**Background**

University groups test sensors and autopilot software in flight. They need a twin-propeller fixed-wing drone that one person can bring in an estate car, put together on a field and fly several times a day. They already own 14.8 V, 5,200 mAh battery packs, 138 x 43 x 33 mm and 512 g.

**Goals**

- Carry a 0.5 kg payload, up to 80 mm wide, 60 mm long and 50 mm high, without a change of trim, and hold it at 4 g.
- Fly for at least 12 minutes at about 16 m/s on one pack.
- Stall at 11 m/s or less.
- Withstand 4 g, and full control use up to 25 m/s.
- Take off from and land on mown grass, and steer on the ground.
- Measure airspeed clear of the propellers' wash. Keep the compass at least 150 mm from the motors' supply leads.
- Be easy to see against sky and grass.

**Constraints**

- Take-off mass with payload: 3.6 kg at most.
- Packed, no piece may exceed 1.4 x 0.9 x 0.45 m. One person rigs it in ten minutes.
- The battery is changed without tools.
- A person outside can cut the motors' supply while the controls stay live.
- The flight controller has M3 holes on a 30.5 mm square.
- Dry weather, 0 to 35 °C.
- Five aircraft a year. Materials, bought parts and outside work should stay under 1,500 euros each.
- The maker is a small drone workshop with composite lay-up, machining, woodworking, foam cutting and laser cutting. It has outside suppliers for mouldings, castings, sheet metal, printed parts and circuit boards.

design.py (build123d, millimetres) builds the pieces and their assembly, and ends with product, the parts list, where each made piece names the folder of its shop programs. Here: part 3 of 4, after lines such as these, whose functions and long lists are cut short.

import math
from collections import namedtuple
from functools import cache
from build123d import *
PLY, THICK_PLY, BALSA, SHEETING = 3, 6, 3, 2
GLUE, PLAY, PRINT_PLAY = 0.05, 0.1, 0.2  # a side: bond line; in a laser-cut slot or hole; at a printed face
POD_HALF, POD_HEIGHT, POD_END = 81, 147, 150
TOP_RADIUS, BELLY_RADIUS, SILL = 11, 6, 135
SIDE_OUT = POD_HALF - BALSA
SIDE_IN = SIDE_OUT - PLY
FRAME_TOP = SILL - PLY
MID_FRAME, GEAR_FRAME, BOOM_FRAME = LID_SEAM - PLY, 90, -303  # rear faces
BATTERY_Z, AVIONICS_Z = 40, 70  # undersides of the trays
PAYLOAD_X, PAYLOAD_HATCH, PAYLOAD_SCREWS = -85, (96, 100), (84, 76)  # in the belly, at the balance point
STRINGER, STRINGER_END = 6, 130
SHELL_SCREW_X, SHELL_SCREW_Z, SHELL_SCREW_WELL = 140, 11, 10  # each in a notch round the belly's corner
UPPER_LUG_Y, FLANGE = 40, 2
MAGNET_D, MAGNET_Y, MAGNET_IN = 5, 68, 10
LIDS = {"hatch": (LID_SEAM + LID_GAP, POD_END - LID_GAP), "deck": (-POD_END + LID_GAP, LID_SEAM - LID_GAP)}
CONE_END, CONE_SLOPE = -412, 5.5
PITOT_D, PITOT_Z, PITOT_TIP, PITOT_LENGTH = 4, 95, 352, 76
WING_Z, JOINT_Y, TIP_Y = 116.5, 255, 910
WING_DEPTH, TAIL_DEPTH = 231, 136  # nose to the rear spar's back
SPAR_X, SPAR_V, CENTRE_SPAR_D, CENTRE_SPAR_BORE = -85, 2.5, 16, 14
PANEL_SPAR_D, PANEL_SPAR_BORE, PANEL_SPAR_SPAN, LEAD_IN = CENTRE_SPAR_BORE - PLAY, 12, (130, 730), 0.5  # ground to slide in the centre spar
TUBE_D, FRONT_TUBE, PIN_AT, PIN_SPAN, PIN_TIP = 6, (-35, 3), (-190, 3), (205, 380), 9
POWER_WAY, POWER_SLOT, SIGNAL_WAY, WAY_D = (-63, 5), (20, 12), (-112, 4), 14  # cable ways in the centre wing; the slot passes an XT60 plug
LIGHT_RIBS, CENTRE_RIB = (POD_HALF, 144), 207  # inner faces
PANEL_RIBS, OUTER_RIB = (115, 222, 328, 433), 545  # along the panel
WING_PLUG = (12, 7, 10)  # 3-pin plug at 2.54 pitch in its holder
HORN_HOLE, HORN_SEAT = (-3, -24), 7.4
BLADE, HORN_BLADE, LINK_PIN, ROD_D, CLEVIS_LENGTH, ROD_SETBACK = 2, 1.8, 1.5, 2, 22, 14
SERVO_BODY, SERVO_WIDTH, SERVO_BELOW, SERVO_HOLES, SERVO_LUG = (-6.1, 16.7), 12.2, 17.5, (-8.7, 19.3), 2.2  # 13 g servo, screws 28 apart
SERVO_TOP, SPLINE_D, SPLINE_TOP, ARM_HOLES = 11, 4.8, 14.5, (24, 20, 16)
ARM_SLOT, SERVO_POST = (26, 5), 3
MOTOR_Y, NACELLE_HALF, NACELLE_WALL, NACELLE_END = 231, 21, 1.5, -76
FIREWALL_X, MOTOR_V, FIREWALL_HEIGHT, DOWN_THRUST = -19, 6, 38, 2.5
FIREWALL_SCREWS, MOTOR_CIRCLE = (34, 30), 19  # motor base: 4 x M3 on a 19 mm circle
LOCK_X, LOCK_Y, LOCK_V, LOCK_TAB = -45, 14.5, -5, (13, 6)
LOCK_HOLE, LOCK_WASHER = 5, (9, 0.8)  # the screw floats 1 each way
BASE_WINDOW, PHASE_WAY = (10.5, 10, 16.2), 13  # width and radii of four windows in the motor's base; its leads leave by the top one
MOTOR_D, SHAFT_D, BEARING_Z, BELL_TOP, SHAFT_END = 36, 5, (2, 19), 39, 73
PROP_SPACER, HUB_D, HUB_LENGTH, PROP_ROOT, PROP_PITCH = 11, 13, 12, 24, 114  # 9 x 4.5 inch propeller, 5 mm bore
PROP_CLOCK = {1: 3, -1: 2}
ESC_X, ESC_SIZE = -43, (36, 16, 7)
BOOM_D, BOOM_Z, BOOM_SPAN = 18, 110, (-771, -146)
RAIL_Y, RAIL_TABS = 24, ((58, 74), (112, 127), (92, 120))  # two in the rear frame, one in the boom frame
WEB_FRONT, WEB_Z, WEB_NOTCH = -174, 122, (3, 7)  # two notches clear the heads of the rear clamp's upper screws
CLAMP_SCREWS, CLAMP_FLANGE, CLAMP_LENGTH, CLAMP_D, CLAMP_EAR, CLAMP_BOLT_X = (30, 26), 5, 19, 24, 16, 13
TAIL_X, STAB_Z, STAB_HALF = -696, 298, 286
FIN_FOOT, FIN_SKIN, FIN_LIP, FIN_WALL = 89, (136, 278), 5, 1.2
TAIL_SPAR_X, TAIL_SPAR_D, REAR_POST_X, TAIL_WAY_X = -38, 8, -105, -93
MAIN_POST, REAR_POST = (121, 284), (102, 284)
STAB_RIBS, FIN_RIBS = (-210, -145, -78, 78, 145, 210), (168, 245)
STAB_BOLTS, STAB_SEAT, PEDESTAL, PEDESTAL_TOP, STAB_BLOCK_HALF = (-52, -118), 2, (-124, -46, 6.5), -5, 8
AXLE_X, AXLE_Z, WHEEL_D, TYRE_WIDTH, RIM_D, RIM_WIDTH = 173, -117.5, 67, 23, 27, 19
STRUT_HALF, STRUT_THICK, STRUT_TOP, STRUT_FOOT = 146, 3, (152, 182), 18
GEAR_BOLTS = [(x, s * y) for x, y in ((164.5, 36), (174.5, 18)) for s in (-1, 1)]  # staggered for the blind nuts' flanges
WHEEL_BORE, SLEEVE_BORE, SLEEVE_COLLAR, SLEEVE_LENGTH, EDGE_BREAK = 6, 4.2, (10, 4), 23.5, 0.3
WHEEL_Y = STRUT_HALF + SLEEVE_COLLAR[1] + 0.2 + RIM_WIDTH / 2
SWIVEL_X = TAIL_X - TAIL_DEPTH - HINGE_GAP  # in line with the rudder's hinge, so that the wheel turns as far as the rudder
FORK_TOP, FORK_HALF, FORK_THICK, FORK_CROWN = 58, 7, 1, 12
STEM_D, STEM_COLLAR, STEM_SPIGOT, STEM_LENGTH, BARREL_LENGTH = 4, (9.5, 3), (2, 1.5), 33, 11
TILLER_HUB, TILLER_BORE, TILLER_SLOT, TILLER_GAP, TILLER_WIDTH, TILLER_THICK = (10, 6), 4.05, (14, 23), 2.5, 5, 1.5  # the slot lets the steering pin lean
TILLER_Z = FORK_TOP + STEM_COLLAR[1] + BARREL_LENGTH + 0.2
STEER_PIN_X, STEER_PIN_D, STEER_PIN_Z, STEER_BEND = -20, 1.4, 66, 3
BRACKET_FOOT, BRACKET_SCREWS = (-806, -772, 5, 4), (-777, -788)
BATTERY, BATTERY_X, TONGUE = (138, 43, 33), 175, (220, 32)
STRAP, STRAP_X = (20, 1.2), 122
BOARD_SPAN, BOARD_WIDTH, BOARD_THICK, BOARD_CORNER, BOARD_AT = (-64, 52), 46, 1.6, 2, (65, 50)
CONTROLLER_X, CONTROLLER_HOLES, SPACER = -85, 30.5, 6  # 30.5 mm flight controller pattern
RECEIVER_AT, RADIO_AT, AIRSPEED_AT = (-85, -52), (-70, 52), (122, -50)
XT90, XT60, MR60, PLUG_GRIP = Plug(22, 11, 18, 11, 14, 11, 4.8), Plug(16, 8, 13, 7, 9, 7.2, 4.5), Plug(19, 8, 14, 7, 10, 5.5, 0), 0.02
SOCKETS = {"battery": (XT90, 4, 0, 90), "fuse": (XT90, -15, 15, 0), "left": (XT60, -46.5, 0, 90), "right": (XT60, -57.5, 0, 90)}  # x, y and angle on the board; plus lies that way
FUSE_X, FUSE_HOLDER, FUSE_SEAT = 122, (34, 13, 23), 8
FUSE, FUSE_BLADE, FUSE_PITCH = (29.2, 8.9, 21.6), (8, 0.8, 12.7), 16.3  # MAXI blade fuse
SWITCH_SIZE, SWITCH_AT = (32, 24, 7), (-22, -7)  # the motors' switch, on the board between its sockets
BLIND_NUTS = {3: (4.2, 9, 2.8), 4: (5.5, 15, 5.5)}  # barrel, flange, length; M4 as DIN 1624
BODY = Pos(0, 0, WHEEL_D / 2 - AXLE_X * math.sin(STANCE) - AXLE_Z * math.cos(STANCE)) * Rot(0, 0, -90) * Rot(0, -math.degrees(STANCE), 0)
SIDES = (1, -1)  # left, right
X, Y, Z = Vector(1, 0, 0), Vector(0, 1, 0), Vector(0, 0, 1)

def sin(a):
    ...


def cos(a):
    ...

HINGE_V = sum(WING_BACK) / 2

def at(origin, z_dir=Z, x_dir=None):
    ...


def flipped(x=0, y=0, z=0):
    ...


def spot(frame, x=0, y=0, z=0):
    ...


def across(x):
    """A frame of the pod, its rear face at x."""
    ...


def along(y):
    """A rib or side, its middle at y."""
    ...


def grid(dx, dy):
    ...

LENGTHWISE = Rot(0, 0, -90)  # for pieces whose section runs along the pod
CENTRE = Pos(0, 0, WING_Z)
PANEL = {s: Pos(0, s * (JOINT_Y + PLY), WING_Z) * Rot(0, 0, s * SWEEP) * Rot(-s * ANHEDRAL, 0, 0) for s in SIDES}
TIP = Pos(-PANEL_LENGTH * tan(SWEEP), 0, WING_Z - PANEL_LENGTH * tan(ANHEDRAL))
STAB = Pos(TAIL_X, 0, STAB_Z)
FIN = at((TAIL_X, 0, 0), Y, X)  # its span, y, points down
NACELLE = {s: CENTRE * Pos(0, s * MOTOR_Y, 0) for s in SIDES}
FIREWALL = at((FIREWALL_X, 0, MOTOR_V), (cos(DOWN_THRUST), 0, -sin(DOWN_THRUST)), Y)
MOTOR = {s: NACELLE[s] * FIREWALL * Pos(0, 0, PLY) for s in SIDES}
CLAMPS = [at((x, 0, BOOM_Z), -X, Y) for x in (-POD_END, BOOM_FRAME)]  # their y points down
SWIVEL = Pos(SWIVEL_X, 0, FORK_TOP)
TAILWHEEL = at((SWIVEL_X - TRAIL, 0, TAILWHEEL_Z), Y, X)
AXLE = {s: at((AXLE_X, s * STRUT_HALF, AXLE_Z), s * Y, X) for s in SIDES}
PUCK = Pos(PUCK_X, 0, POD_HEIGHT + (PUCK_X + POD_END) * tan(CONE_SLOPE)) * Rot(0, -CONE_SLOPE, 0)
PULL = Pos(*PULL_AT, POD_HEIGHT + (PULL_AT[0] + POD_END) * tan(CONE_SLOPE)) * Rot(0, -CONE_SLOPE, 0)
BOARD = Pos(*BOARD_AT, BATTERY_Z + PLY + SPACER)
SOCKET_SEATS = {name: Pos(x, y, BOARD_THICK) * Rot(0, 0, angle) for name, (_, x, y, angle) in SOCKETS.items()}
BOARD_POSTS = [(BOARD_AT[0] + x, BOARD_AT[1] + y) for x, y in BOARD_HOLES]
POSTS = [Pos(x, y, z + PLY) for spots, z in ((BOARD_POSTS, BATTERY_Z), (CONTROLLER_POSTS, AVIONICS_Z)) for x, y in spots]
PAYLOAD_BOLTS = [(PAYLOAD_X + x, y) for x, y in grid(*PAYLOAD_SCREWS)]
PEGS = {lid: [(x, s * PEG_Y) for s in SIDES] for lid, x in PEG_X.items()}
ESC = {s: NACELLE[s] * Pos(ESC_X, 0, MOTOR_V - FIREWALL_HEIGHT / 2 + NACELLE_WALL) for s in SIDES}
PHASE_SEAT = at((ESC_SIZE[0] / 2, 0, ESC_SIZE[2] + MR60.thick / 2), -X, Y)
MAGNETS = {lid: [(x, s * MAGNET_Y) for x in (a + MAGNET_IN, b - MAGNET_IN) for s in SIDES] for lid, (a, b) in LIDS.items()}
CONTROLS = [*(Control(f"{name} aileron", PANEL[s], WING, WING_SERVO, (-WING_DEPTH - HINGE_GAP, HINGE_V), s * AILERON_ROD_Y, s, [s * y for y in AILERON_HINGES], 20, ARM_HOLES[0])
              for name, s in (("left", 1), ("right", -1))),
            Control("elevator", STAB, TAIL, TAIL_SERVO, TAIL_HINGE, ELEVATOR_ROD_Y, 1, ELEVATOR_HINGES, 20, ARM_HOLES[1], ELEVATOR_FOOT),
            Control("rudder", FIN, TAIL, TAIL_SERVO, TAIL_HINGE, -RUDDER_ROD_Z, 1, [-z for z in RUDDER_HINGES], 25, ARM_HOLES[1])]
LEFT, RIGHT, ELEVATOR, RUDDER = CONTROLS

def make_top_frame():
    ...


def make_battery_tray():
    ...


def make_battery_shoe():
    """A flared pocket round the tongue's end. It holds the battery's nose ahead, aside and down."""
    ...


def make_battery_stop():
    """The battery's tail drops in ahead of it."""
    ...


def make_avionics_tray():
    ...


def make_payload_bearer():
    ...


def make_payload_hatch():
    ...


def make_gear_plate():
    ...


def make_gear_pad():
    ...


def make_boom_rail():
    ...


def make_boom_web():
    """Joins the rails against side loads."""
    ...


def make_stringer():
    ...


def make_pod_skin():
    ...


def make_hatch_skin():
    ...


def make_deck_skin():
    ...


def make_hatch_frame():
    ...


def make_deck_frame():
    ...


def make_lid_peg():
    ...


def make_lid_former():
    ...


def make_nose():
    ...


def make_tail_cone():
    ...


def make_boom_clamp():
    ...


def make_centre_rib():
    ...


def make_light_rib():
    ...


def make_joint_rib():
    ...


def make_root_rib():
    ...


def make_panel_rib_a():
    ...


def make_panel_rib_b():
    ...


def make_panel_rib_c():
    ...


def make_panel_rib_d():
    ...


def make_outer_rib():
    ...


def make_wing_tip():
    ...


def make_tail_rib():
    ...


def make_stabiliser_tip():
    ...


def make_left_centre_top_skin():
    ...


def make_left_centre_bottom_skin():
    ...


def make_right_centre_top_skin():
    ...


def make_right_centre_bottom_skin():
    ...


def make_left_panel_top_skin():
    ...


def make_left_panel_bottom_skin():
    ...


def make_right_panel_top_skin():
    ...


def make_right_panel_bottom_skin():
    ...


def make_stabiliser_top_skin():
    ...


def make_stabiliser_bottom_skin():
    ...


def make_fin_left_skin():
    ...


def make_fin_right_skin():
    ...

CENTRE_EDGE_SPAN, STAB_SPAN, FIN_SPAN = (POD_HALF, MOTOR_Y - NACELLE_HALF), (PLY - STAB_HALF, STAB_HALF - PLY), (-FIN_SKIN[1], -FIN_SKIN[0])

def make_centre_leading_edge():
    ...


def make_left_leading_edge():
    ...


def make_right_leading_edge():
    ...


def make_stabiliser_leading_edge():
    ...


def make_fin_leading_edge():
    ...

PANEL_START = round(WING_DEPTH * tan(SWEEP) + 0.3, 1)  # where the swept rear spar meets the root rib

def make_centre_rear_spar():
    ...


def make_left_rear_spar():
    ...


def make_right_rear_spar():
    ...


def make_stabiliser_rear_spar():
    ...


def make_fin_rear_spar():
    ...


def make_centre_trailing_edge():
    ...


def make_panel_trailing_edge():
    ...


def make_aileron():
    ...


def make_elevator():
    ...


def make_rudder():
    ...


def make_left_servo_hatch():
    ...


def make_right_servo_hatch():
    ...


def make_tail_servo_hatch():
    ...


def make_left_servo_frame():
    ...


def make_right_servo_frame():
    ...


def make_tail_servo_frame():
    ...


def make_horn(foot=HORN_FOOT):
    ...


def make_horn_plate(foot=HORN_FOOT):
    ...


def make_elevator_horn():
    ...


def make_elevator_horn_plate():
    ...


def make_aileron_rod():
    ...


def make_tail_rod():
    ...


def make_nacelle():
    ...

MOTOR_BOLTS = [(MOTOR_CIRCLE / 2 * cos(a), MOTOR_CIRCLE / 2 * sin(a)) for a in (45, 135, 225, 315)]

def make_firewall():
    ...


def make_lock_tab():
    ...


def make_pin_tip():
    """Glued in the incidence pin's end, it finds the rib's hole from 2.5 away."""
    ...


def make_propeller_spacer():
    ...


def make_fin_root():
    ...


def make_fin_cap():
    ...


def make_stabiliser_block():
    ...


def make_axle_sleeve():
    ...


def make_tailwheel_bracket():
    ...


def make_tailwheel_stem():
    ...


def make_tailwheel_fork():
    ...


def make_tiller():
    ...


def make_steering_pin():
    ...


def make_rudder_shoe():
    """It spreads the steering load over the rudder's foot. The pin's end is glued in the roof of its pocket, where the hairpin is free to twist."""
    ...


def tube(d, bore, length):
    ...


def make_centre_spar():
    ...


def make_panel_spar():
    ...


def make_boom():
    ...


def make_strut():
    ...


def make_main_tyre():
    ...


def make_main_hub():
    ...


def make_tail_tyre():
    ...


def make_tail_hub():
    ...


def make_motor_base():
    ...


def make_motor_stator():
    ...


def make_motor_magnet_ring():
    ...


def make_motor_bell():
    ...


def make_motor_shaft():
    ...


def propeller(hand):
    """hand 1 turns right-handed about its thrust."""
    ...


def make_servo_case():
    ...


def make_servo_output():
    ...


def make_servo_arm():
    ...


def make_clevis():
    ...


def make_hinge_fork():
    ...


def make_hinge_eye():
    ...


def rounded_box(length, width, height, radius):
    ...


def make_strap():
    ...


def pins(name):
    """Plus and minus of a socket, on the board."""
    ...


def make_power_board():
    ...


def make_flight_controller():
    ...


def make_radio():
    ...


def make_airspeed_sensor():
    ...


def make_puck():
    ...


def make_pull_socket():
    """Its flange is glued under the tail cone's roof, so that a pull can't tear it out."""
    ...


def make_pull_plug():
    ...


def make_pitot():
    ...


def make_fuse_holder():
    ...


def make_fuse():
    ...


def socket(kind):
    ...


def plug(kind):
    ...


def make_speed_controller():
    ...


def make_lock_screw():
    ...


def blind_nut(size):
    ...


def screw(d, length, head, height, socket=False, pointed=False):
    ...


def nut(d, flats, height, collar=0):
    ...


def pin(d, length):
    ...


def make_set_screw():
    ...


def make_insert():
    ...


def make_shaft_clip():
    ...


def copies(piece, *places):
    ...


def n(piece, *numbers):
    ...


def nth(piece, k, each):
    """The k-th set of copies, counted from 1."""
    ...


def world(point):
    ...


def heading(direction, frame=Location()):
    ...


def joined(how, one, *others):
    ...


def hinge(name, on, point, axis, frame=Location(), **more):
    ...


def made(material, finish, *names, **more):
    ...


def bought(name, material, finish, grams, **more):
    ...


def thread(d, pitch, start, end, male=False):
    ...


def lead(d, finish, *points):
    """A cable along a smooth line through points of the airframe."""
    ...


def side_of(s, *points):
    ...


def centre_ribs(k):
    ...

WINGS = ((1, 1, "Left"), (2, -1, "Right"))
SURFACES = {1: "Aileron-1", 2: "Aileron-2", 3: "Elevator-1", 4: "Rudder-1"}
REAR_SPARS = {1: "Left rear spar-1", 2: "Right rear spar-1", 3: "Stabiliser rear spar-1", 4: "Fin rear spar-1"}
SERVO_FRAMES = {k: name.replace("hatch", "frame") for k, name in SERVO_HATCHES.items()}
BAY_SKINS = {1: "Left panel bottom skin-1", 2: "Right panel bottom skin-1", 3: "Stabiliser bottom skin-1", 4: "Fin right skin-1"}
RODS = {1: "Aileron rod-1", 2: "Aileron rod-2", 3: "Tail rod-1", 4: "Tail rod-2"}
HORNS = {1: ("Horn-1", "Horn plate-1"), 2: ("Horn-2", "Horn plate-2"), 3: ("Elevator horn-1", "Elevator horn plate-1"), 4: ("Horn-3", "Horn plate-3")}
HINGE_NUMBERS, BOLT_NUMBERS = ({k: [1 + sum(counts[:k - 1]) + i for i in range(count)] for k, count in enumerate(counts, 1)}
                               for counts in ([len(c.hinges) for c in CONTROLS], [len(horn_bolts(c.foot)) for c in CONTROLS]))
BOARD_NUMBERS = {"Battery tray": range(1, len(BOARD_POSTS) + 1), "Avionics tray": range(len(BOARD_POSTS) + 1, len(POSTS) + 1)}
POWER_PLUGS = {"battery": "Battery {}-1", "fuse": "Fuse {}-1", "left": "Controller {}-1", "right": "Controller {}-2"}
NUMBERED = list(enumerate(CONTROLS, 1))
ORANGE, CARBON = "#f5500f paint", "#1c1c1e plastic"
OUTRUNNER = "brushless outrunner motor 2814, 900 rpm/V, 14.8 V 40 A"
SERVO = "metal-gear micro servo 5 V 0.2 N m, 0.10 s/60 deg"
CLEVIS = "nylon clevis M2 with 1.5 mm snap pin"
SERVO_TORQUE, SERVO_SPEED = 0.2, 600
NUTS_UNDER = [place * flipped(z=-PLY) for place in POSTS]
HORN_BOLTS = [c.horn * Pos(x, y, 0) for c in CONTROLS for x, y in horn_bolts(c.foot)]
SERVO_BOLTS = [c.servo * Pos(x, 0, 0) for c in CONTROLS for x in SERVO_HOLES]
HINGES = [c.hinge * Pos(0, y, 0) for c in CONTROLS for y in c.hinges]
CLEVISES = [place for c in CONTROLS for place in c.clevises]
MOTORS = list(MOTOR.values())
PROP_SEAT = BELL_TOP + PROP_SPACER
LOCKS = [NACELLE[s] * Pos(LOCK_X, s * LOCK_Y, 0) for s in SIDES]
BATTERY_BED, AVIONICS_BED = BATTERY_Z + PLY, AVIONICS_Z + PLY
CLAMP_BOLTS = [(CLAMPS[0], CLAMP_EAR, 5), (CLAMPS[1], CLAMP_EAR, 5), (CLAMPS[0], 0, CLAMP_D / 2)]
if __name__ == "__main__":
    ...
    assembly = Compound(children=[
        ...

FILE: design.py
        BODY * Pos(0, 0, FRAME_TOP) * make_top_frame(),  # Top frame-1
        BODY * Pos(0, 0, BATTERY_Z) * make_battery_tray(),  # Battery tray-1
        BODY * Pos(0, 0, AVIONICS_Z) * make_avionics_tray(),  # Avionics tray-1
        *copies(make_payload_bearer(), *[at((PAYLOAD_X, 0, BALSA), Z, s * X) for s in SIDES]),  # Payload bearer
        BODY * Pos(PAYLOAD_X, 0, 0) * make_payload_hatch(),  # Payload hatch-1
        *copies(blind_nut(3), *[Pos(x, y, BALSA + PLY) for x, y in PAYLOAD_BOLTS]),  # Payload blind nut
        *copies(screw(3, 8, 5.7, 1.65), *[flipped(x, y) for x, y in PAYLOAD_BOLTS]),  # Payload screw
        BODY * Pos(0, 0, BALSA) * make_gear_plate(),  # Gear plate-1
        BODY * make_gear_pad(),  # Gear pad-1
        *copies(make_boom_rail(), *[along(s * (RAIL_Y + PLY / 2)) for s in SIDES]),  # Boom rail
        BODY * Pos(0, 0, WEB_Z) * make_boom_web(),  # Boom web-1
        *copies(make_stringer(), *[Pos(0, y, BALSA) * LENGTHWISE for y in (SIDE_IN, STRINGER - SIDE_IN)]),  # Stringer
        BODY * LENGTHWISE * make_pod_skin(),  # Pod skin-1
        BODY * LENGTHWISE * make_hatch_skin(),  # Hatch skin-1
        BODY * LENGTHWISE * make_deck_skin(),  # Deck skin-1
        BODY * Pos(0, 0, SILL) * make_hatch_frame(),  # Hatch frame-1
        BODY * Pos(0, 0, SILL) * make_deck_frame(),  # Deck frame-1
        *copies(make_lid_former(), *[across(x) for a, b in LIDS.values() for x in (a + 1, b - 1 - BALSA)]),  # Lid former
        *copies(make_lid_peg(), *[Pos(x, y, SILL) for spots in PEGS.values() for x, y in spots]),  # Lid peg
        *copies(pin(MAGNET_D, PLY), *[Pos(x, y, z) for z in (FRAME_TOP, SILL) for spots in MAGNETS.values() for x, y in spots]),  # Magnet
        BODY * make_nose(),  # Nose-1
        BODY * make_tail_cone(),  # Tail cone-1
        *copies(screw(2.9, 9.5, 5.5, 2.4, pointed=True), *[at((x, s * SIDE_OUT, SHELL_SCREW_Z), s * Y) for x in (SHELL_SCREW_X, -SHELL_SCREW_X) for s in SIDES]),  # Shell screw
        *copies(screw(2.9, 9.5, 5.5, 2.4, pointed=True), *[Pos(x, y, SILL) for x, y in grid(2 * SHELL_SCREW_X, 2 * UPPER_LUG_Y)]),  # Top screw
        *copies(make_boom_clamp(), *CLAMPS),  # Boom clamp
        *copies(screw(2.9, 9.5, 5.5, 2.4, pointed=True), *[c * flipped(x, y, -PLY) for c in CLAMPS for x, y in grid(*CLAMP_SCREWS)]),  # Clamp screw
        *copies(screw(3, 16, 5.5, 3, True), *[c * at((x, -y, CLAMP_BOLT_X), -Y) for c, x, y in CLAMP_BOLTS[:2]]),  # Pinch bolt
        *copies(screw(3, 30, 5.5, 3, True), *[c * at((x, -y, CLAMP_BOLT_X), -Y) for c, x, y in CLAMP_BOLTS[2:]]),  # Cross bolt
        *copies(nut(3, 5.5, 2.4, 1.6), *[c * at((x, y, CLAMP_BOLT_X), Y, Z) for c, x, y in CLAMP_BOLTS]),  # Clamp nut
        BODY * at((BOOM_SPAN[0], 0, BOOM_Z), X, Z) * make_boom(),  # Boom-1

        BODY * CENTRE * at((SPAR_X, -JOINT_Y, SPAR_V), Y) * make_centre_spar(),  # Centre spar-1
        BODY * CENTRE * at((FRONT_TUBE[0], NACELLE_HALF - MOTOR_Y, FRONT_TUBE[1]), Y) * tube(TUBE_D, TUBE_D - 2, 2 * (MOTOR_Y - NACELLE_HALF)),  # Front tube-1
        *copies(make_centre_rib(), *[CENTRE * along(s * (CENTRE_RIB + PLY / 2)) for s in SIDES]),  # Centre rib
        *copies(make_light_rib(), *[CENTRE * along(s * (y + BALSA / 2)) for s in SIDES for y in LIGHT_RIBS]),  # Light rib
        *copies(make_joint_rib(), *[CENTRE * along(s * (JOINT_Y - PLY / 2)) for s in SIDES]),  # Joint rib
        *copies(make_centre_rear_spar(), *[CENTRE * Pos(0, y, 0) for y in (POD_HALF, PLY - JOINT_Y)]),  # Centre rear spar
        *copies(make_centre_leading_edge(), *[CENTRE * Pos(0, y, 0) for y in (0, -sum(CENTRE_EDGE_SPAN))]),  # Centre leading edge
        *copies(make_centre_trailing_edge(), *[CENTRE * Pos(-WING_DEPTH, y, HINGE_V) for y in (POD_HALF, -JOINT_Y)]),  # Centre trailing edge
        BODY * CENTRE * make_left_centre_top_skin(),  # Left centre top skin-1
        BODY * CENTRE * make_left_centre_bottom_skin(),  # Left centre bottom skin-1
        BODY * CENTRE * make_right_centre_top_skin(),  # Right centre top skin-1
        BODY * CENTRE * make_right_centre_bottom_skin(),  # Right centre bottom skin-1
        *copies(make_nacelle(), *NACELLE.values()),  # Nacelle
        *copies(make_firewall(), *[n * FIREWALL for n in NACELLE.values()]),  # Firewall
        *copies(screw(2.2, 9.5, 4.2, 1.8, pointed=True), *[m * Pos(x, y, 0) for m in MOTORS for x, y in grid(*FIREWALL_SCREWS)]),  # Firewall screw
        *copies(make_speed_controller(), *ESC.values()),  # Speed controller
        *copies(plug(MR60), *[place * PHASE_SEAT for place in ESC.values()]),  # Phase plug
        *copies(make_motor_base(), *MOTORS),  # Motor base
        *copies(make_motor_stator(), *MOTORS),  # Motor stator
        *copies(make_motor_magnet_ring(), *MOTORS),  # Motor magnet ring
        *copies(make_motor_bell(), *MOTORS),  # Motor bell
        *copies(make_motor_shaft(), *MOTORS),  # Motor shaft
        *copies(tube(11, 7.2, 5), *[m * Pos(0, 0, z) for m in MOTORS for z in BEARING_Z]),  # Motor bearing outer ring
        *copies(tube(6.9, SHAFT_D, 5), *[m * Pos(0, 0, z) for m in MOTORS for z in BEARING_Z]),  # Motor bearing inner ring
        *copies(make_shaft_clip(), *[m * Pos(0, 0, BEARING_Z[0] - 0.8) for m in MOTORS]),  # Shaft clip
        *copies(screw(3, 8, 5.7, 1.65), *[m * flipped(x, y, -PLY - 0.5) for m in MOTORS for x, y in MOTOR_BOLTS]),  # Motor screw
        *copies(tube(7, 3.2, 0.5), *[m * flipped(x, y, -PLY) for m in MOTORS for x, y in MOTOR_BOLTS]),  # Motor washer
        *copies(make_propeller_spacer(), *[m * Pos(0, 0, BELL_TOP) for m in MOTORS]),  # Propeller spacer
        BODY * MOTOR[1] * Pos(0, 0, PROP_SEAT) * Rot(0, 0, -PROP_CLOCK[1]) * propeller(1),  # Left propeller-1
        BODY * MOTOR[-1] * Pos(0, 0, PROP_SEAT) * Rot(0, 0, -PROP_CLOCK[-1]) * propeller(-1),  # Right propeller-1
        *copies(tube(10, 5.3, 1), *[m * Pos(0, 0, PROP_SEAT + HUB_LENGTH) for m in MOTORS]),  # Propeller washer
        *copies(nut(5, 8, 4.7, 1.5), *[m * Pos(0, 0, PROP_SEAT + HUB_LENGTH + 1) for m in MOTORS]),  # Propeller nut

        *copies(make_panel_spar(), *[CENTRE * at((SPAR_X, s * PANEL_SPAR_SPAN[0], SPAR_V), s * Y) for s in SIDES]),  # Panel spar
        *copies(tube(TUBE_D, TUBE_D - 2, PIN_SPAN[1] - PIN_SPAN[0]), *[CENTRE * at((PIN_AT[0], s * PIN_SPAN[0], PIN_AT[1]), s * Y) for s in SIDES]),  # Incidence pin
        *copies(make_pin_tip(), *[CENTRE * at((PIN_AT[0], s * PIN_SPAN[0], PIN_AT[1]), -s * Y) for s in SIDES]),  # Pin tip
        *copies(make_root_rib(), *[CENTRE * along(s * (JOINT_Y + PLY / 2)) for s in SIDES]),  # Root rib
        *copies(make_panel_rib_a(), *[PANEL[s] * along(s * PANEL_RIBS[0]) for s in SIDES]),  # Panel rib A
        *copies(make_panel_rib_b(), *[PANEL[s] * along(s * PANEL_RIBS[1]) for s in SIDES]),  # Panel rib B
        *copies(make_panel_rib_c(), *[PANEL[s] * along(s * PANEL_RIBS[2]) for s in SIDES]),  # Panel rib C
        *copies(make_panel_rib_d(), *[PANEL[s] * along(s * PANEL_RIBS[3]) for s in SIDES]),  # Panel rib D
        *copies(make_outer_rib(), *[PANEL[s] * along(s * OUTER_RIB) for s in SIDES]),  # Outer rib
        *copies(make_wing_tip(), *[TIP * along(s * (TIP_Y - PLY / 2)) for s in SIDES]),  # Wing tip
        BODY * PANEL[1] * make_left_rear_spar(),  # Left rear spar-1
        BODY * PANEL[-1] * make_right_rear_spar(),  # Right rear spar-1
        BODY * PANEL[1] * make_left_leading_edge(),  # Left leading edge-1
        BODY * PANEL[-1] * make_right_leading_edge(),  # Right leading edge-1
        BODY * PANEL[1] * make_left_panel_top_skin(),  # Left panel top skin-1
        BODY * PANEL[1] * make_left_panel_bottom_skin(),  # Left panel bottom skin-1
        BODY * PANEL[-1] * make_right_panel_top_skin(),  # Right panel top skin-1
        BODY * PANEL[-1] * make_right_panel_bottom_skin(),  # Right panel bottom skin-1
        *copies(make_panel_trailing_edge(), *[PANEL[s] * at((-WING_DEPTH, s * (PANEL_START + 1.5), HINGE_V), s * Z, X) for s in SIDES]),  # Panel trailing edge
        *copies(make_aileron(), LEFT.hinge, RIGHT.hinge * flipped()),  # Aileron
        *copies(make_lock_tab(), *[lock * at((0, 0, LOCK_V), Z, s * X) for lock, s in zip(LOCKS, SIDES)]),  # Lock tab
        *copies(make_insert(), *[lock * Pos(0, 0, LOCK_V + LOCK_TAB[1]) for lock in LOCKS], *[STAB * Pos(x, 0, PEDESTAL_TOP) for x in STAB_BOLTS]),  # Insert
        *copies(make_lock_screw(), *[lock * flipped(z=MOTOR_V - FIREWALL_HEIGHT / 2) for lock in LOCKS]),  # Lock screw
        *copies(rounded_box(*WING_PLUG, 0.5), *[CENTRE * at((SIGNAL_WAY[0], s * JOINT_Y, SIGNAL_WAY[1]), k * s * Y, X) for s in SIDES for k in (-1, 1)]),  # Wing plug

        BODY * Pos(TAIL_X, 0, 0) * make_fin_root(),  # Fin root-1
        BODY * Pos(TAIL_X, 0, 0) * make_fin_cap(),  # Fin cap-1

        BODY * Pos(TAIL_X + TAIL_SPAR_X, 0, MAIN_POST[0]) * tube(TAIL_SPAR_D, TAIL_SPAR_D - 2, MAIN_POST[1] - MAIN_POST[0]),  # Main fin post-1
        BODY * Pos(TAIL_X + REAR_POST_X, 0, REAR_POST[0]) * tube(TUBE_D, TUBE_D - 2, REAR_POST[1] - REAR_POST[0]),  # Rear fin post-1
        BODY * FIN * make_fin_rear_spar(),  # Fin rear spar-1
        BODY * FIN * make_fin_leading_edge(),  # Fin leading edge-1
        BODY * FIN * make_fin_left_skin(),  # Fin left skin-1
        BODY * FIN * make_fin_right_skin(),  # Fin right skin-1
        BODY * RUDDER.hinge * make_rudder(),  # Rudder-1
        BODY * STAB * make_stabiliser_block(),  # Stabiliser block-1
        BODY * STAB * at((TAIL_SPAR_X, PLY - STAB_HALF, 0), Y) * tube(TAIL_SPAR_D, TAIL_SPAR_D - 2, 2 * (STAB_HALF - PLY)),  # Stabiliser spar-1
        *copies(make_tail_rib(), *[STAB * along(y) for y in STAB_RIBS], *[FIN * along(-z) for z in FIN_RIBS]),  # Tail rib
        *copies(make_stabiliser_tip(), *[STAB * along(s * (STAB_HALF - PLY / 2)) for s in SIDES]),  # Stabiliser tip
        BODY * STAB * make_stabiliser_rear_spar(),  # Stabiliser rear spar-1
        BODY * STAB * make_stabiliser_leading_edge(),  # Stabiliser leading edge-1
        BODY * STAB * make_stabiliser_top_skin(),  # Stabiliser top skin-1
        BODY * STAB * make_stabiliser_bottom_skin(),  # Stabiliser bottom skin-1
        BODY * ELEVATOR.hinge * make_elevator(),  # Elevator-1
        *copies(screw(3, 12, 5.5, 3, True), *[STAB * Pos(x, 0, STAB_SEAT) for x in STAB_BOLTS]),  # Stabiliser bolt

        *copies(make_hinge_fork(), *HINGES),  # Hinge fork
        *copies(make_hinge_eye(), *HINGES),  # Hinge eye
        BODY * LEFT.bay * make_left_servo_frame(),  # Left servo frame-1
        BODY * RIGHT.bay * make_right_servo_frame(),  # Right servo frame-1
        *copies(make_tail_servo_frame(), ELEVATOR.bay, RUDDER.bay),  # Tail servo frame
        BODY * LEFT.bay * make_left_servo_hatch(),  # Left servo hatch-1
        BODY * RIGHT.bay * make_right_servo_hatch(),  # Right servo hatch-1
        *copies(make_tail_servo_hatch(), ELEVATOR.bay, RUDDER.bay),  # Tail servo hatch
        *copies(screw(2.2, 6.5, 4.2, 1.8, pointed=True), *[place for c in CONTROLS for place in c.hatch_screws]),  # Hatch screw
        *copies(make_servo_case(), *[c.servo for c in CONTROLS]),  # Servo case
        *copies(make_servo_output(), *[c.arm for c in CONTROLS]),  # Servo output
        *copies(make_servo_arm(), *[c.arm for c in CONTROLS]),  # Servo arm
        *copies(screw(2, 6, 4, 1.6), *[c.arm * Pos(0, 0, SPLINE_TOP + BLADE) for c in CONTROLS]),  # Arm screw
        *copies(screw(2, 8, 4, 1.6), *[b * Pos(0, 0, SERVO_LUG) for b in SERVO_BOLTS]),  # Servo bolt
        *copies(nut(2, 4, 1.6, 0.6), *[b * flipped(z=-SERVO_POST) * Rot(0, 0, 30) for b in SERVO_BOLTS]),  # Servo nut
        *copies(make_horn(), LEFT.horn, RIGHT.horn, RUDDER.horn),  # Horn
        *copies(make_horn_plate(), LEFT.horn, RIGHT.horn, RUDDER.horn),  # Horn plate
        BODY * ELEVATOR.horn * make_elevator_horn(),  # Elevator horn-1
        BODY * ELEVATOR.horn * make_elevator_horn_plate(),  # Elevator horn plate-1
        *copies(screw(2, 18, 4, 1.6), *[b * flipped(z=-HORN_SEAT) for b in HORN_BOLTS]),  # Horn bolt
        *copies(nut(2, 4, 1.6, 0.6), *[b * Pos(0, 0, HORN_SEAT) for b in HORN_BOLTS]),  # Horn nut
        *copies(make_clevis(), *CLEVISES),  # Clevis
        *copies(nut(2, 4, 1.6), *[place * at((CLEVIS_LENGTH, 0, 0), X, Z) for place in CLEVISES]),  # Clevis nut
        *copies(pin(LINK_PIN, 5), *[place * Pos(0, 0, -2.5) for place in CLEVISES]),  # Clevis pin
        *copies(make_aileron_rod(), *[c.clevises[0] * Pos(ROD_SETBACK, 0, 0) for c in (LEFT, RIGHT)]),  # Aileron rod
        *copies(make_tail_rod(), *[c.clevises[0] * Pos(ROD_SETBACK, 0, 0) for c in (ELEVATOR, RUDDER)]),  # Tail rod

        BODY * LENGTHWISE * make_strut(),  # Strut-1
        *copies(blind_nut(4), *[Pos(x, y, BALSA + THICK_PLY) for x, y in GEAR_BOLTS]),  # Gear blind nut
        *copies(screw(4, 16, 7.6, 2.2), *[flipped(x, y, -STRUT_THICK - 0.8) for x, y in GEAR_BOLTS]),  # Gear bolt
        *copies(tube(9, 4.3, 0.8), *[flipped(x, y, -STRUT_THICK) for x, y in GEAR_BOLTS]),  # Gear washer
        *copies(make_axle_sleeve(), *AXLE.values()),  # Axle sleeve
        *copies(make_main_hub(), *[a * Pos(0, 0, WHEEL_Y - STRUT_HALF) for a in AXLE.values()]),  # Main hub
        *copies(make_main_tyre(), *[a * Pos(0, 0, WHEEL_Y - STRUT_HALF) for a in AXLE.values()]),  # Main tyre
        *copies(screw(4, 35, 7, 4, True), *[a * Pos(0, 0, SLEEVE_LENGTH + 0.8) for a in AXLE.values()]),  # Axle bolt
        *copies(tube(9, 4.3, 0.8), *[a * Pos(0, 0, z) for a in AXLE.values() for z in (SLEEVE_LENGTH, -STRUT_THICK - 0.8)]),  # Axle washer
        *copies(nut(4, 7, 3.2, 1.8), *[a * flipped(z=-STRUT_THICK - 0.8) for a in AXLE.values()]),  # Axle nut
        BODY * make_tailwheel_bracket(),  # Tailwheel bracket-1
        *copies(screw(2.2, 9.5, 4.2, 1.8, pointed=True), *[flipped(x, 0, FIN_FOOT) for x in BRACKET_SCREWS]),  # Bracket screw
        BODY * SWIVEL * make_tailwheel_stem(),  # Tailwheel stem-1
        BODY * SWIVEL * LENGTHWISE * make_tailwheel_fork(),  # Tailwheel fork-1
        BODY * Pos(SWIVEL_X, 0, TILLER_Z) * make_tiller(),  # Tiller-1
        BODY * at((SWIVEL_X, STEM_D / 2 + 3, TILLER_Z + TILLER_HUB[1] / 2), Y) * make_set_screw(),  # Tiller screw-1
        BODY * Pos(SWIVEL_X, 0, 0) * make_rudder_shoe(),  # Rudder shoe-1
        BODY * Pos(SWIVEL_X, 0, 0) * make_steering_pin(),  # Steering pin-1
        BODY * TAILWHEEL * make_tail_hub(),  # Tail hub-1
        BODY * TAILWHEEL * make_tail_tyre(),  # Tail tyre-1
        BODY * TAILWHEEL * Pos(0, 0, FORK_HALF) * screw(2, 18, 4, 1.6),  # Tail axle-1
        BODY * TAILWHEEL * flipped(z=-FORK_HALF) * nut(2, 4, 1.6, 0.6),  # Tail axle nut-1

        BODY * Pos(BATTERY_X, 0, BATTERY_BED) * rounded_box(*BATTERY, 3),  # Battery-1
        BODY * Pos(STRAP_X, 0, BATTERY_BED) * make_strap(),  # Battery strap-1
        BODY * make_battery_shoe(),  # Battery shoe-1
        BODY * Pos(BATTERY_X - BATTERY[0] / 2 - PRINT_PLAY, 0, BATTERY_BED) * make_battery_stop(),  # Battery stop-1
        BODY * BOARD * SOCKET_SEATS["battery"] * socket(XT90),  # Battery socket-1
        BODY * BOARD * SOCKET_SEATS["battery"] * plug(XT90),  # Battery plug-1
        BODY * BOARD * SOCKET_SEATS["fuse"] * socket(XT90),  # Fuse socket-1
        BODY * BOARD * SOCKET_SEATS["fuse"] * plug(XT90),  # Fuse plug-1
        *copies(socket(XT60), BOARD * SOCKET_SEATS["left"], BOARD * SOCKET_SEATS["right"]),  # Controller socket
        *copies(plug(XT60), BOARD * SOCKET_SEATS["left"], BOARD * SOCKET_SEATS["right"]),  # Controller plug
        BODY * Pos(FUSE_X, 0, BALSA) * make_fuse_holder(),  # Fuse holder-1
        BODY * Pos(FUSE_X, 0, BALSA) * make_fuse(),  # Main fuse-1
        BODY * BOARD * make_power_board(),  # Power board-1
        BODY * Pos(CONTROLLER_X, 0, AVIONICS_BED + SPACER) * make_flight_controller(),  # Flight controller-1
        *copies(blind_nut(3), *NUTS_UNDER),  # Board blind nut
        *copies(tube(6, 3.2, SPACER), *POSTS[:len(BOARD_POSTS)]),  # Board spacer
        *copies(tube(6, 3.2, SPACER), *POSTS[len(BOARD_POSTS):]),  # Damping spacer
        *copies(screw(3, 12, 5.6, 2.4), *[p * Pos(0, 0, SPACER + BOARD_THICK) for p in POSTS]),  # Board screw
        BODY * Pos(*RECEIVER_AT, AVIONICS_BED) * rounded_box(36, 20, 8, 1.5),  # Receiver-1
        BODY * Pos(*RADIO_AT, AVIONICS_BED) * make_radio(),  # Telemetry radio-1
        BODY * Pos(*AIRSPEED_AT, BATTERY_BED) * make_airspeed_sensor(),  # Airspeed sensor-1
        BODY * at((PITOT_TIP, 0, PITOT_Z), X, Z) * make_pitot(),  # Pitot probe-1
        BODY * PUCK * make_puck(),  # Satellite puck-1
        BODY * PULL * make_pull_socket(),  # Pull socket-1
        BODY * PULL * make_pull_plug(),  # Pull plug-1
        BODY * BOARD * Pos(*SWITCH_AT, BOARD_THICK) * rounded_box(*SWITCH_SIZE, 1),  # Motor switch-1
    ])

    BOARD_TOP, CONTROLLER_TOP = BATTERY_BED + SPACER + BOARD_THICK, AVIONICS_BED + SPACER
    WAY_Z, SIGNAL_Z = WING_Z + POWER_WAY[1], WING_Z + SIGNAL_WAY[1]
    BATTERY_FRONT, BATTERY_REAR, BATTERY_TILT = BATTERY_X + BATTERY[0] / 2, BATTERY_X - BATTERY[0] / 2, 1.5
    POLES = ((1, "red rubber"), (-1, "black rubber"))

    def from_plug(name, pole):
        """Where a lead leaves a plug on the board, straight up."""
        kind, p = SOCKETS[name][0], spot(BOARD, *pins(name)[SIDES.index(pole)])
        return [(p.X, p.Y, p.Z + kind.socket + kind.grip + rise) for rise in (0, 6)]

    def to_nacelle(s, dx, dy):
        """Along the centre wing, and behind the phase leads into the speed controller's rear end."""
        x, end = POWER_WAY[0] + dx, spot(ESC[1], -ESC_SIZE[0] / 2, dy, ESC_SIZE[2] - 2)
        return side_of(s, *[(x, y, WAY_Z) for y in (70, 90, 200, 211)], (x - 1, end.Y - 11, WAY_Z - 3), (end.X - 6, end.Y - 3, end.Z + 2), tuple(end))

    def phase_lead(s, k):
        """From the stator, through base and firewall, and round under the vent into its plug."""
        end = spot(ESC[s] * PHASE_SEAT, k * MR60.pitch, 0, MR60.socket + MR60.grip)
        turn = [end + Vector(-2 - 9.5 * sin(a), 0, 9.5 + 9.5 * cos(a)) for a in (0, 45, 90, 135, 180)]
        return [*[spot(MOTOR[s], 3.2 * k, PHASE_WAY, z) for z in (9, 0, -8)], *turn, end]

    def through_cone(s):
        return side_of(s, (CONTROLLER_X - 26.5, 4, CONTROLLER_TOP + 5), (-130, 4, 82), (-150, 4, 78), (-200, 4, 76), (BOOM_FRAME, 3, 76), (-375, 1.6, 90), (CONE_END + 8, 1.6, BOOM_Z - 17), (CONE_END - 4, 1.6, BOOM_Z - 17))

    def into_fin(s):
        return side_of(s, (TAIL_X + 5, 1.5, 95), (TAIL_X - 24, 1.5, FIN_FOOT + 6), (TAIL_X - 50, 1.5, FIN_FOOT + 6), (TAIL_X - 70, 5, 96.5), (TAIL_X - 82, 5.5, 101), (TAIL_X - 87, 4, 114))

    def to_tail_servo(c):
        return [*[spot(c.bay, x, y, 0) for x, y in ((TAIL_WAY_X + 2, -10), (TAIL_WAY_X + 2, -38), (-81, -49))], spot(c.servo, 9, 0, -SERVO_BELOW - 5), spot(c.servo, 9, 0, -SERVO_BELOW)]

    product = {
        "name": "Twin-motor fixed-wing UAV",
        "yearly": 5,
        "pieces": {
            **made("plywood", "plywood", "Side frame", "Gear frame", "Mid frame", "Rear frame", "Boom frame", "Top frame", "Battery tray", "Avionics tray", "Payload bearer",
                   "Gear plate", "Boom rail", "Panel rib A", "Battery stop"),
            **made("plywood", ORANGE, "Front frame", "Gear pad", "Centre rib", "Joint rib", "Root rib", "Firewall", "Payload hatch"),
            **made("foam", "#e3cfa3 plastic", "Stringer", "Lid former", "Hatch frame", "Deck frame", "Boom web", "Light rib", "Panel rib B", "Panel rib C", "Panel rib D",
                   "Outer rib", "Tail rib", "Centre rear spar"),
            **made("foam", ORANGE, "Pod skin", "Hatch skin", "Deck skin", "Left centre top skin", "Left centre bottom skin", "Right centre top skin", "Right centre bottom skin",
                   "Left panel top skin", "Left panel bottom skin", "Right panel top skin", "Right panel bottom skin", "Stabiliser top skin", "Stabiliser bottom skin",
                   "Fin left skin", "Fin right skin", "Left rear spar", "Right rear spar", "Stabiliser rear spar", "Fin rear spar", "Centre trailing edge",
                   "Panel trailing edge", "Aileron", "Elevator", "Rudder", "Wing tip", "Stabiliser tip", "Centre leading edge", "Left leading edge", "Right leading edge",
                   "Stabiliser leading edge", "Fin leading edge"),
            **made("PA12", ORANGE, "Nose", "Tail cone", "Nacelle", "Fin root", "Fin cap", "Left servo hatch", "Right servo hatch", "Tail servo hatch", "Rudder shoe"),
            **made("PA12", "#d8d4cc plastic", "Boom clamp", "Lock tab", "Stabiliser block", "Tailwheel bracket", "Horn", "Horn plate", "Left servo frame", "Right servo frame", "Tail servo frame",
                   "Elevator horn", "Elevator horn plate", "Lid peg", "Pin tip", "Battery shoe"),
            **made("aluminium 6061-T6", "aluminium", "Axle sleeve"),
            **made("aluminium 6061-T6", "aluminium", "Tiller", threads=[thread(3, 0.5, (0, STEM_D / 2, TILLER_HUB[1] / 2), (0, TILLER_HUB[0] / 2, TILLER_HUB[1] / 2))]),
            **made("aluminium 6061-T6", "black anodised", "Propeller spacer"),
            **made("stainless steel 304", "stainless steel", "Tailwheel stem", "Tailwheel fork", "Aileron rod", "Tail rod"),
            **made("stainless spring steel 301", "stainless steel", "Steering pin", flexible=True),
            **made("FR4", "green", "Power board"),
            "Boom": bought("carbon fibre tube 18 x 16", "carbon fibre", CARBON, 50),
            "Centre spar": bought("carbon fibre telescoping tube 16 x 14, bore +0.05/0", "carbon fibre", CARBON, 36),
            "Panel spar": bought("carbon fibre telescoping tube 13.9 x 12, ground to +/-0.03", "carbon fibre", CARBON, 35),
            "Stabiliser spar": bought("carbon fibre tube 8 x 6", "carbon fibre", CARBON, 19),
            "Main fin post": bought("carbon fibre tube 8 x 6", "carbon fibre", CARBON, 5.5),
            "Front tube": bought("carbon fibre tube 6 x 4", "carbon fibre", CARBON, 10),
            "Incidence pin": bought("carbon fibre tube 6 x 4", "carbon fibre", CARBON, 4),
            "Rear fin post": bought("carbon fibre tube 6 x 4", "carbon fibre", CARBON, 4.5),
            "Strut": bought("carbon fibre landing gear, 292 wide, 118 high", "carbon fibre", CARBON, 53),
            "Main hub": bought("model aircraft wheel 67 mm", "PA6", "#7c7c80 plastic", 8),
            "Main tyre": bought("model aircraft wheel 67 mm", "rubber", "black rubber", 14),
            "Tail hub": bought("model aircraft wheel 32 mm", "PA6", "#7c7c80 plastic", 1.3),
            "Tail tyre": bought("model aircraft wheel 32 mm", "rubber", "black rubber", 3),
            "Motor base": bought(OUTRUNNER, "aluminium 6061-T6", "aluminium", 12, threads=[thread(3, 0.5, (x, y, 0), (x, y, 7)) for x, y in MOTOR_BOLTS]),
            "Motor stator": bought(OUTRUNNER, "copper", "copper", 30),
            "Motor magnet ring": bought(OUTRUNNER, "mild steel S235", "black paint", 20),
            "Motor bell": bought(OUTRUNNER, "aluminium 6061-T6", "#b5121b paint", 7),
            "Motor shaft": bought(OUTRUNNER, "steel C45", "steel", 10, threads=[thread(5, 0.8, (0, 0, SHAFT_END), (0, 0, SHAFT_END - 16), True)]),
            "Motor bearing outer ring": {"bought": "BEARING 685"},
            "Motor bearing inner ring": {"bought": "BEARING 685"},
            "Shaft clip": {"bought": "DIN6799 4"},
            "Left propeller": bought("three-blade propeller 9 x 4.5, right-handed", "PA6-GF30", "black plastic", 17),
            "Right propeller": bought("three-blade propeller 9 x 4.5, left-handed", "PA6-GF30", "black plastic", 17),
            "Speed controller": bought("brushless speed controller 40 A, 3 to 6 cells, with low-voltage cut-off and MR60 socket", "FR4", "#202a44 plastic", 15),
            "Phase plug": bought("MR60 three-pole connector, male, 60 A", "PA6", "black plastic", 3),
            "Servo case": bought(SERVO, "ABS", "black plastic", 12.4),
            "Servo output": bought(SERVO, "brass C360", "brass", 1, threads=[thread(2, 0.4, (0, 0, SPLINE_TOP), (0, 0, SPLINE_TOP - 6))]),
            "Servo arm": bought("servo arm 24 mm, 4.8 mm spline", "PA6", "black plastic", 0.4),
            "Clevis": bought(CLEVIS, "PA6", "black plastic", 0.4, threads=[thread(2, 0.4, (CLEVIS_LENGTH, 0, 0), (11, 0, 0))]),
            "Clevis pin": bought(CLEVIS, "steel C45", "steel", 0.07),
            "Hinge fork": bought("pinned hinge point 2.5 mm", "PA6", "white plastic", 0.1),
            "Hinge eye": bought("pinned hinge point 2.5 mm", "PA6", "white plastic", 0.1),
            "Wing plug": bought("3-pin wing connector half, 2.54 pitch, 5 A", "PA6", "black plastic", 1),
            # Like every flight pack it has no protection board: the two fuses guard it against a short, the speed controllers' cut-off against deep discharge.
            "Battery": bought("lithium polymer battery 14.8 V 5200 mAh 50C", "ABS", "#23303f plastic", 512),
            "Battery strap": bought("rubber-faced hook-and-loop strap 20 mm", "fabric", "black fabric", 3),
            "Battery socket": bought("XT90 connector, male, 90 A", "PA6", "yellow plastic", 7),
            "Battery plug": bought("XT90 connector, female, 90 A", "PA6", "yellow plastic", 8),
            "Fuse socket": bought("XT90 connector, female, 90 A", "PA6", "yellow plastic", 8),
            "Fuse plug": bought("XT90 connector, male, 90 A", "PA6", "yellow plastic", 7),
            "Controller socket": bought("XT60 connector, female, 60 A", "PA6", "yellow plastic", 3.5),
            "Controller plug": bought("XT60 connector, male, 60 A", "PA6", "yellow plastic", 3),
            "Fuse holder": bought("MAXI blade fuse holder, 32 V 80 A", "PA6", "black plastic", 12),
            "Main fuse": bought("MAXI blade fuse 32 V 80 A", "PA6", "#d9c9a0 plastic", 5.7),
            "Flight controller": bought("flight controller with gyros, barometer and 5 V 2 A regulator, 14.8 V", "FR4", "#1f4f9a plastic", 18),
            "Receiver": bought("2.4 GHz radio control receiver 5 V", "ABS", "black plastic", 7),
            "Telemetry radio": bought("433 MHz telemetry radio 5 V 0.1 W", "ABS", "black plastic", 18),
            "Airspeed sensor": bought("differential pressure airspeed sensor 5 V", "FR4", "#1f4f9a plastic", 4),
            "Pitot probe": bought("pitot-static probe 4 mm", "aluminium 6061-T6", "aluminium", 4),
            "Satellite puck": bought("satellite receiver with compass 5 V", "ABS", "black plastic", 26),
            "Motor switch": bought("solid-state switch module 14.8 V 100 A, off while its control loop is open", "FR4", "#202a44 plastic", 12),
            "Pull socket": bought("two-pole panel socket 12 mm", "PA6", "black plastic", 2),
            "Pull plug": bought("two-pole loop plug for 12 mm panel socket", "PA6", "red plastic", 3),
            "Board spacer": bought("nylon spacer 6 x 3.2 x 6", "PA6", "white plastic", 0.15),
            "Damping spacer": bought("rubber spacer 6 x 3.2 x 6", "rubber", "black rubber", 0.15),
            **{name: bought("blind nut M3", "steel DC01", "zinc steel", 0.5, threads=[thread(3, 0.5, (0, 0, 0.8), (0, 0, -BLIND_NUTS[3][2]))]) for name in ("Board blind nut", "Payload blind nut")},
            "Gear blind nut": bought("blind nut M4, DIN 1624", "steel DC01", "zinc steel", 1.5, threads=[thread(4, 0.7, (0, 0, 0.8), (0, 0, -BLIND_NUTS[4][2]))]),
            "Lock screw": bought("pan head screw M3 x 16 with captive 9 mm washer", "bolt steel 23MnB4", "zinc steel", 1.6, threads=[thread(3, 0.5, (0, 0, 0), (0, 0, LOCK_WASHER[1] - 16), True)]),
            # Machine screws without a nylon-insert nut or a lock nut go in with threadlocker.
            **{name: {"bought": standard} for name, standard in {
                "Magnet": "MAGNET 5x3", "Shell screw": "TAPPING 2.9x9.5", "Clamp screw": "TAPPING 2.9x9.5", "Pinch bolt": "ISO4762 M3x16", "Cross bolt": "ISO4762 M3x30",
                "Clamp nut": "ISO10511 M3", "Firewall screw": "TAPPING 2.2x9.5", "Motor screw": "ISO7380 M3x8", "Propeller washer": "ISO7089 M5", "Propeller nut": "ISO7040 M5",
                "Insert": "INSERT M3x5.7", "Stabiliser bolt": "ISO4762 M3x12", "Arm screw": "ISO7045 M2x6", "Servo bolt": "ISO7045 M2x8",
                "Servo nut": "ISO10511 M2", "Horn bolt": "ISO7045 M2x18", "Horn nut": "ISO10511 M2", "Clevis nut": "ISO4032 M2", "Gear bolt": "ISO7380 M4x16",
                "Gear washer": "ISO7089 M4", "Axle bolt": "ISO4762 M4x35", "Axle washer": "ISO7089 M4", "Axle nut": "ISO10511 M4", "Bracket screw": "TAPPING 2.2x9.5",
                "Tiller screw": "ISO4026 M3x3", "Top screw": "TAPPING 2.9x9.5", "Hatch screw": "TAPPING 2.2x6.5", "Payload screw": "ISO7380 M3x8", "Motor washer": "ISO7089 M3",
                "Tail axle": "ISO7045 M2x18", "Tail axle nut": "ISO10511 M2", "Board screw": "ISO7045 M3x12"}.items()},
        },
        "bodies": {
            "airframe": ["Side frame-1"],
            **{f"{side.lower()} propeller": [f"{side} propeller-1", *nth("Motor bearing inner ring", k, 2),
                                             *[f"{piece}-{k}" for piece in ("Motor shaft", "Motor bell", "Motor magnet ring", "Shaft clip", "Propeller spacer", "Propeller washer", "Propeller nut")]]
               for k, s, side in WINGS},
            **{c.name: [SURFACES[k], *HORNS[k], *n("Horn bolt", *BOLT_NUMBERS[k]), *n("Horn nut", *BOLT_NUMBERS[k]), *n("Hinge eye", *HINGE_NUMBERS[k]),
                        *(["Rudder shoe-1", "Steering pin-1"] if c is RUDDER else [])]
               for k, c in NUMBERED},
            **{f"{c.name} servo": [f"Servo output-{k}", f"Servo arm-{k}", f"Arm screw-{k}"] for k, c in NUMBERED},
            **{f"{c.name} rod": [RODS[k], *nth("Clevis", k, 2), *nth("Clevis nut", k, 2), *nth("Clevis pin", k, 2)] for k, c in NUMBERED},
            **{f"{side.lower()} wheel": [f"Main tyre-{k}", f"Main hub-{k}"] for k, s, side in WINGS},
            "tailwheel swivel": ["Tailwheel stem-1", "Tailwheel fork-1", "Tiller-1", "Tiller screw-1", "Tail axle-1", "Tail axle nut-1"],
            "tailwheel": ["Tail tyre-1", "Tail hub-1"],
        },
        "joins": [
            *[join for k in (1, 2) for join in joined("glue", f"Side frame-{k}", "Front frame-1", "Gear frame-1", "Mid frame-1", "Rear frame-1", "Top frame-1", "Battery tray-1",
                                                      "Avionics tray-1", f"Stringer-{k}", "Pod skin-1", "Centre spar-1", "Front tube-1")],
            *joined("glue", "Gear plate-1", "Front frame-1", "Gear frame-1", "Gear pad-1", "Pod skin-1", "Fuse holder-1"),
            *joined("glue", "Rear frame-1", "Top frame-1", "Avionics tray-1", "Payload bearer-2"),
            *joined("glue", "Mid frame-1", "Top frame-1", "Avionics tray-1", "Payload bearer-1"),
            *joined("glue", "Pod skin-1", *n("Payload bearer", 1, 2), *n("Stringer", 1, 2)),
            *[join for k in (1, 2) for join in joined("glue", f"Payload bearer-{k}", *nth("Payload blind nut", k, 2))],
            *joined("glue", "Gear plate-1", *n("Gear blind nut", 1, 2, 3, 4)),
            *[join for name, numbers in BOARD_NUMBERS.items() for join in joined("glue", f"{name}-1", *n("Board blind nut", *numbers))],
            *[join for k in (1, 2) for join in joined("glue", f"Boom rail-{k}", "Rear frame-1", "Boom frame-1", "Boom web-1")],
            *joined("clamp", "Boom-1", *n("Boom clamp", 1, 2)),
            *joined("glue", "Top frame-1", *n("Magnet", *range(1, 9))),
            *[join for k, lid in ((1, "Hatch"), (2, "Deck")) for join in (*joined("glue", f"{lid} frame-1", *nth("Magnet", k + 2, 4), *nth("Lid former", k, 2), *nth("Lid peg", k, 2)),
                                                                          *joined("glue", f"{lid} skin-1", *nth("Lid former", k, 2)))],
            *[[f"Magnet-{k}", f"Magnet-{k + 8}", "magnet"] for k in range(1, 9)],
            *[join for k, s, side in WINGS for join in (
                *joined("glue", "Centre spar-1", *centre_ribs(k), f"Joint rib-{k}"),
                *joined("glue", "Front tube-1", *centre_ribs(k)),
                *[j for skin in ("top", "bottom") for j in joined("glue", f"{side} centre {skin} skin-1", *centre_ribs(k), f"Centre rear spar-{k}", f"Centre leading edge-{k}", f"Joint rib-{k}")],
                *joined("glue", f"Centre leading edge-{k}", *centre_ribs(k)),
                *joined("glue", f"Centre rear spar-{k}", *centre_ribs(k), f"Centre trailing edge-{k}"),
                *joined("glue", f"Nacelle-{k}", f"Centre rib-{k}", f"Joint rib-{k}"),
                ["Pod skin-1", f"Light rib-{2 * k - 1}", "glue"],
                [f"Joint rib-{k}", f"Wing plug-{2 * k - 1}", "glue"],
                *joined("glue", f"Root rib-{k}", f"Wing plug-{2 * k}", f"Lock tab-{k}", f"Incidence pin-{k}"),
                *joined("glue", f"Incidence pin-{k}", f"Panel rib A-{k}", f"Pin tip-{k}"),
                *joined("glue", f"Panel spar-{k}", f"Root rib-{k}", *[f"Panel rib {rib}-{k}" for rib in "ABCD"]),
                *[j for skin in ("top", "bottom") for j in joined("glue", f"{side} panel {skin} skin-1", f"Root rib-{k}", *[f"Panel rib {rib}-{k}" for rib in "ABCD"],
                                                                  f"Outer rib-{k}", f"Wing tip-{k}", f"{side} rear spar-1", f"{side} leading edge-1")],
                *[j for edge in ("rear spar", "leading edge") for j in joined("glue", f"{side} {edge}-1", *[f"Panel rib {rib}-{k}" for rib in "ABCD"], f"Outer rib-{k}")],
                *joined("glue", f"{side} leading edge-1", f"Root rib-{k}", f"Wing tip-{k}"), [f"{side} rear spar-1", f"Panel trailing edge-{k}", "glue"],
                [f"Motor base-{k}", f"Motor stator-{k}", "glue"], *joined("press", f"Motor base-{k}", *nth("Motor bearing outer ring", k, 2)),
                [f"Motor bell-{k}", f"Motor magnet ring-{k}", "glue"], *joined("press", f"Motor shaft-{k}", f"Motor bell-{k}", *nth("Motor bearing inner ring", k, 2)),
                [f"Motor shaft-{k}", f"Shaft clip-{k}", "snap"])],
            *joined("glue", "Fin root-1", "Boom-1", "Main fin post-1", "Rear fin post-1", "Fin left skin-1", "Fin right skin-1", "Fin rear spar-1"),
            *joined("glue", "Fin cap-1", "Main fin post-1", "Rear fin post-1", "Fin left skin-1", "Fin right skin-1", "Fin rear spar-1"),
            *[j for rib in n("Tail rib", 7, 8) for j in joined("glue", rib, "Main fin post-1", "Rear fin post-1", "Fin left skin-1", "Fin right skin-1")],
            *[j for edge in ("rear spar", "leading edge") for j in joined("glue", f"Fin {edge}-1", "Fin left skin-1", "Fin right skin-1", *n("Tail rib", 7, 8))],
            *joined("glue", "Fin leading edge-1", "Fin root-1", "Fin cap-1"),
            # The knurled inserts are melted in
            *joined("press", "Fin cap-1", *n("Insert", 3, 4)), *[[f"Lock tab-{k}", f"Insert-{k}", "press"] for k in (1, 2)],
            *[j for rib in ("Stabiliser block-1", *nth("Tail rib", 1, 6))
              for j in joined("glue", rib, "Stabiliser spar-1", "Stabiliser top skin-1", "Stabiliser bottom skin-1", "Stabiliser rear spar-1", "Stabiliser leading edge-1")],
            *[j for skin in ("top", "bottom") for j in joined("glue", f"Stabiliser {skin} skin-1", "Stabiliser rear spar-1", "Stabiliser leading edge-1", *n("Stabiliser tip", 1, 2))],
            *[join for k, c in NUMBERED for join in (
                [BAY_SKINS[k], SERVO_FRAMES[k], "glue"],
                *[["Fin root-1" if c is RUDDER and h == HINGE_NUMBERS[k][0] else REAR_SPARS[k], f"Hinge fork-{h}", "glue"] for h in HINGE_NUMBERS[k]],
                *joined("glue", SURFACES[k], *n("Hinge eye", *HINGE_NUMBERS[k]), *HORNS[k]))],
            *[[f"Clevis-{k}", f"Clevis pin-{k}", "press"] for k in range(1, 9)],
            *joined("glue", "Rudder shoe-1", "Rudder-1", "Steering pin-1"), ["Nose-1", "Pitot probe-1", "glue"], *joined("glue", "Battery tray-1", "Front frame-1", "Battery shoe-1", "Battery stop-1"),
            *joined("solder", "Power board-1", "Motor switch-1", *[name.format("socket") for name in POWER_PLUGS.values()]), ["Tail cone-1", "Pull socket-1", "glue"],
            ["Tailwheel stem-1", "Tailwheel fork-1", "braze"],  # silver-brazed with a torch
            # These sit on adhesive pads, and peel off to be changed
            *joined("glue", "Avionics tray-1", "Receiver-1", "Telemetry radio-1"), ["Battery tray-1", "Airspeed sensor-1", "glue"], ["Tail cone-1", "Satellite puck-1", "glue"],
            *[[f"Nacelle-{k}", f"Speed controller-{k}", "glue"] for k in (1, 2)],
            *joined("tie", "Battery strap-1", "Battery-1", "Battery tray-1"),
            # Spring contacts grip plugs and fuse, which a hand pulls out
            *[[name.format("socket"), name.format("plug"), "press"] for name in POWER_PLUGS.values()],
            *[[f"Speed controller-{k}", f"Phase plug-{k}", "press"] for k in (1, 2)], ["Fuse holder-1", "Main fuse-1", "press"], ["Pull socket-1", "Pull plug-1", "press"],
        ],
        "joints": [
            *[hinge(f"{side.lower()} propeller", "airframe", MOTOR[s].position, s * Z, MOTOR[s]) for k, s, side in WINGS],
            *[hinge(c.name, "airframe", c.horn.position, Y, c.frame, range=[-c.throw, c.throw]) for c in CONTROLS],
            *[hinge(f"{c.name} servo", "airframe", spot(c.servo, z=SERVO_TOP), Y, c.frame) for c in CONTROLS],
            *[hinge(f"{c.name} rod", f"{c.name} servo", c.ends[0], Y, c.frame) for c in CONTROLS],
            *[hinge(f"{side.lower()} wheel", "airframe", (AXLE_X, s * WHEEL_Y, AXLE_Z), Y) for k, s, side in WINGS],
            hinge("tailwheel swivel", "airframe", (SWIVEL_X, 0, TILLER_Z), -Z),
            hinge("tailwheel", "tailwheel swivel", TAILWHEEL.position, Y),
        ],
        "loops": [
            *[{"between": [f"{c.name} rod", c.name], "at": world(c.ends[1]), "axis": heading(Y, c.frame)} for c in CONTROLS],
            {"type": "slot", "between": ["tailwheel swivel", "rudder"], "at": world((SWIVEL_X + STEER_PIN_X, 0, TILLER_Z + TILLER_THICK / 2)), "axis": heading(Z), "along": heading(X)},
        ],
        "drives": [
            *[{"joint": f"{side.lower()} propeller", "by": [f"Motor stator-{k}", f"Motor magnet ring-{k}"], "rated": 0.3, "peak": 0.4, "speed": 13200 * 6, "brake": False} for k, s, side in WINGS],
            *[{"joint": c.name, "by": [f"Servo case-{k}", f"Servo output-{k}"], "rated": round(0.9 * SERVO_TORQUE * c.leverage, 2), "peak": round(SERVO_TORQUE * c.leverage, 2),
               "speed": round(SERVO_SPEED / c.leverage), "brake": False} for k, c in NUMBERED],
        ],
        "tools": [{"on": "Payload hatch-1", "at": world((PAYLOAD_X, 0, PLY)), "payload_kg": 0.5}],
        "balances": True,
        "rolls": {"along": [0, -1, 0], "wheels": [["left wheel", "Main tyre-1"], ["right wheel", "Main tyre-2"], ["tailwheel", "Tail tyre-1"]]},
        # Rails
        #   14.8 V (16.8 charged): battery, 10 AWG, XT90 plug, power board. There it forks, ahead of both fuses.
        #   Motors, 58 A at full throttle: XT90 plug, 10 AWG loop through the 80 A main fuse, 100 A motor switch, shunts, two XT60 sockets.
        #     The pull plug on the tail cone closes the switch's control loop and so arms the motors from outside. With the plug pulled, or the fuse pulled or blown,
        #     both stop, and the controls work on.
        #     Each motor: three 16 AWG phase leads with an MR60 plug in its 40 A speed controller, which has a 14 AWG pair from the board and a throttle lead from the flight controller.
        #   Controls, 3 A: the board's 4 A fuse feeds both 5 V rails as long as the battery is plugged in.
        #   5 V, 5 A: the power board's converter, to the flight controller's servo headers; a three-core lead to each of the four servos, whose potentiometers are their encoders.
        #   5 V, 2 A: the flight controller's own regulator, fed by the sense lead (supply, volts, amps); a lead each to receiver, radio, satellite puck and airspeed sensor.
        "cables": [
            lead(5.5, "red rubber", *from_plug("battery", 1), (69, 47, 107), (68, 28, 114), (68, 8, 103), (72, -2, 80), (88, -4, 63), (BATTERY_REAR, -4, 62)),
            lead(5.5, "black rubber", *from_plug("battery", -1), (70, 39, 100), (71, 26, 105), (73, 13, 96), (77, 6, 78), (91, 4, 63), (BATTERY_REAR, 4, 62)),
            *[lead(5.5, "red rubber", *from_plug("fuse", pole), (60 + 4 * pole, 65, 107 - 4 * pole), (88, 65, 114 - 4 * pole), (118 - 3 * pole, 65, 104 - 3 * pole), (131 - 4 * pole, 63, 76),
                   (131 - 4 * pole, 58, 45), (128 - 5 * pole, 44, 25), (FUSE_X - pole * FUSE_PITCH / 2, 22, 21), (FUSE_X - pole * FUSE_PITCH / 2, FUSE_HOLDER[1] / 2, 21)) for pole in SIDES],
            *[lead(3.4, finish, *from_plug("left", pole), (12, 49 + 3 * pole, 98), (-8, 46 + 3 * pole, 109), (-35, 44 + 3 * pole, 111), (-58 + 2 * pole, 51 + 2 * pole, 118), *to_nacelle(1, 2 * pole - 4, -3 * pole))
              for pole, finish in POLES],
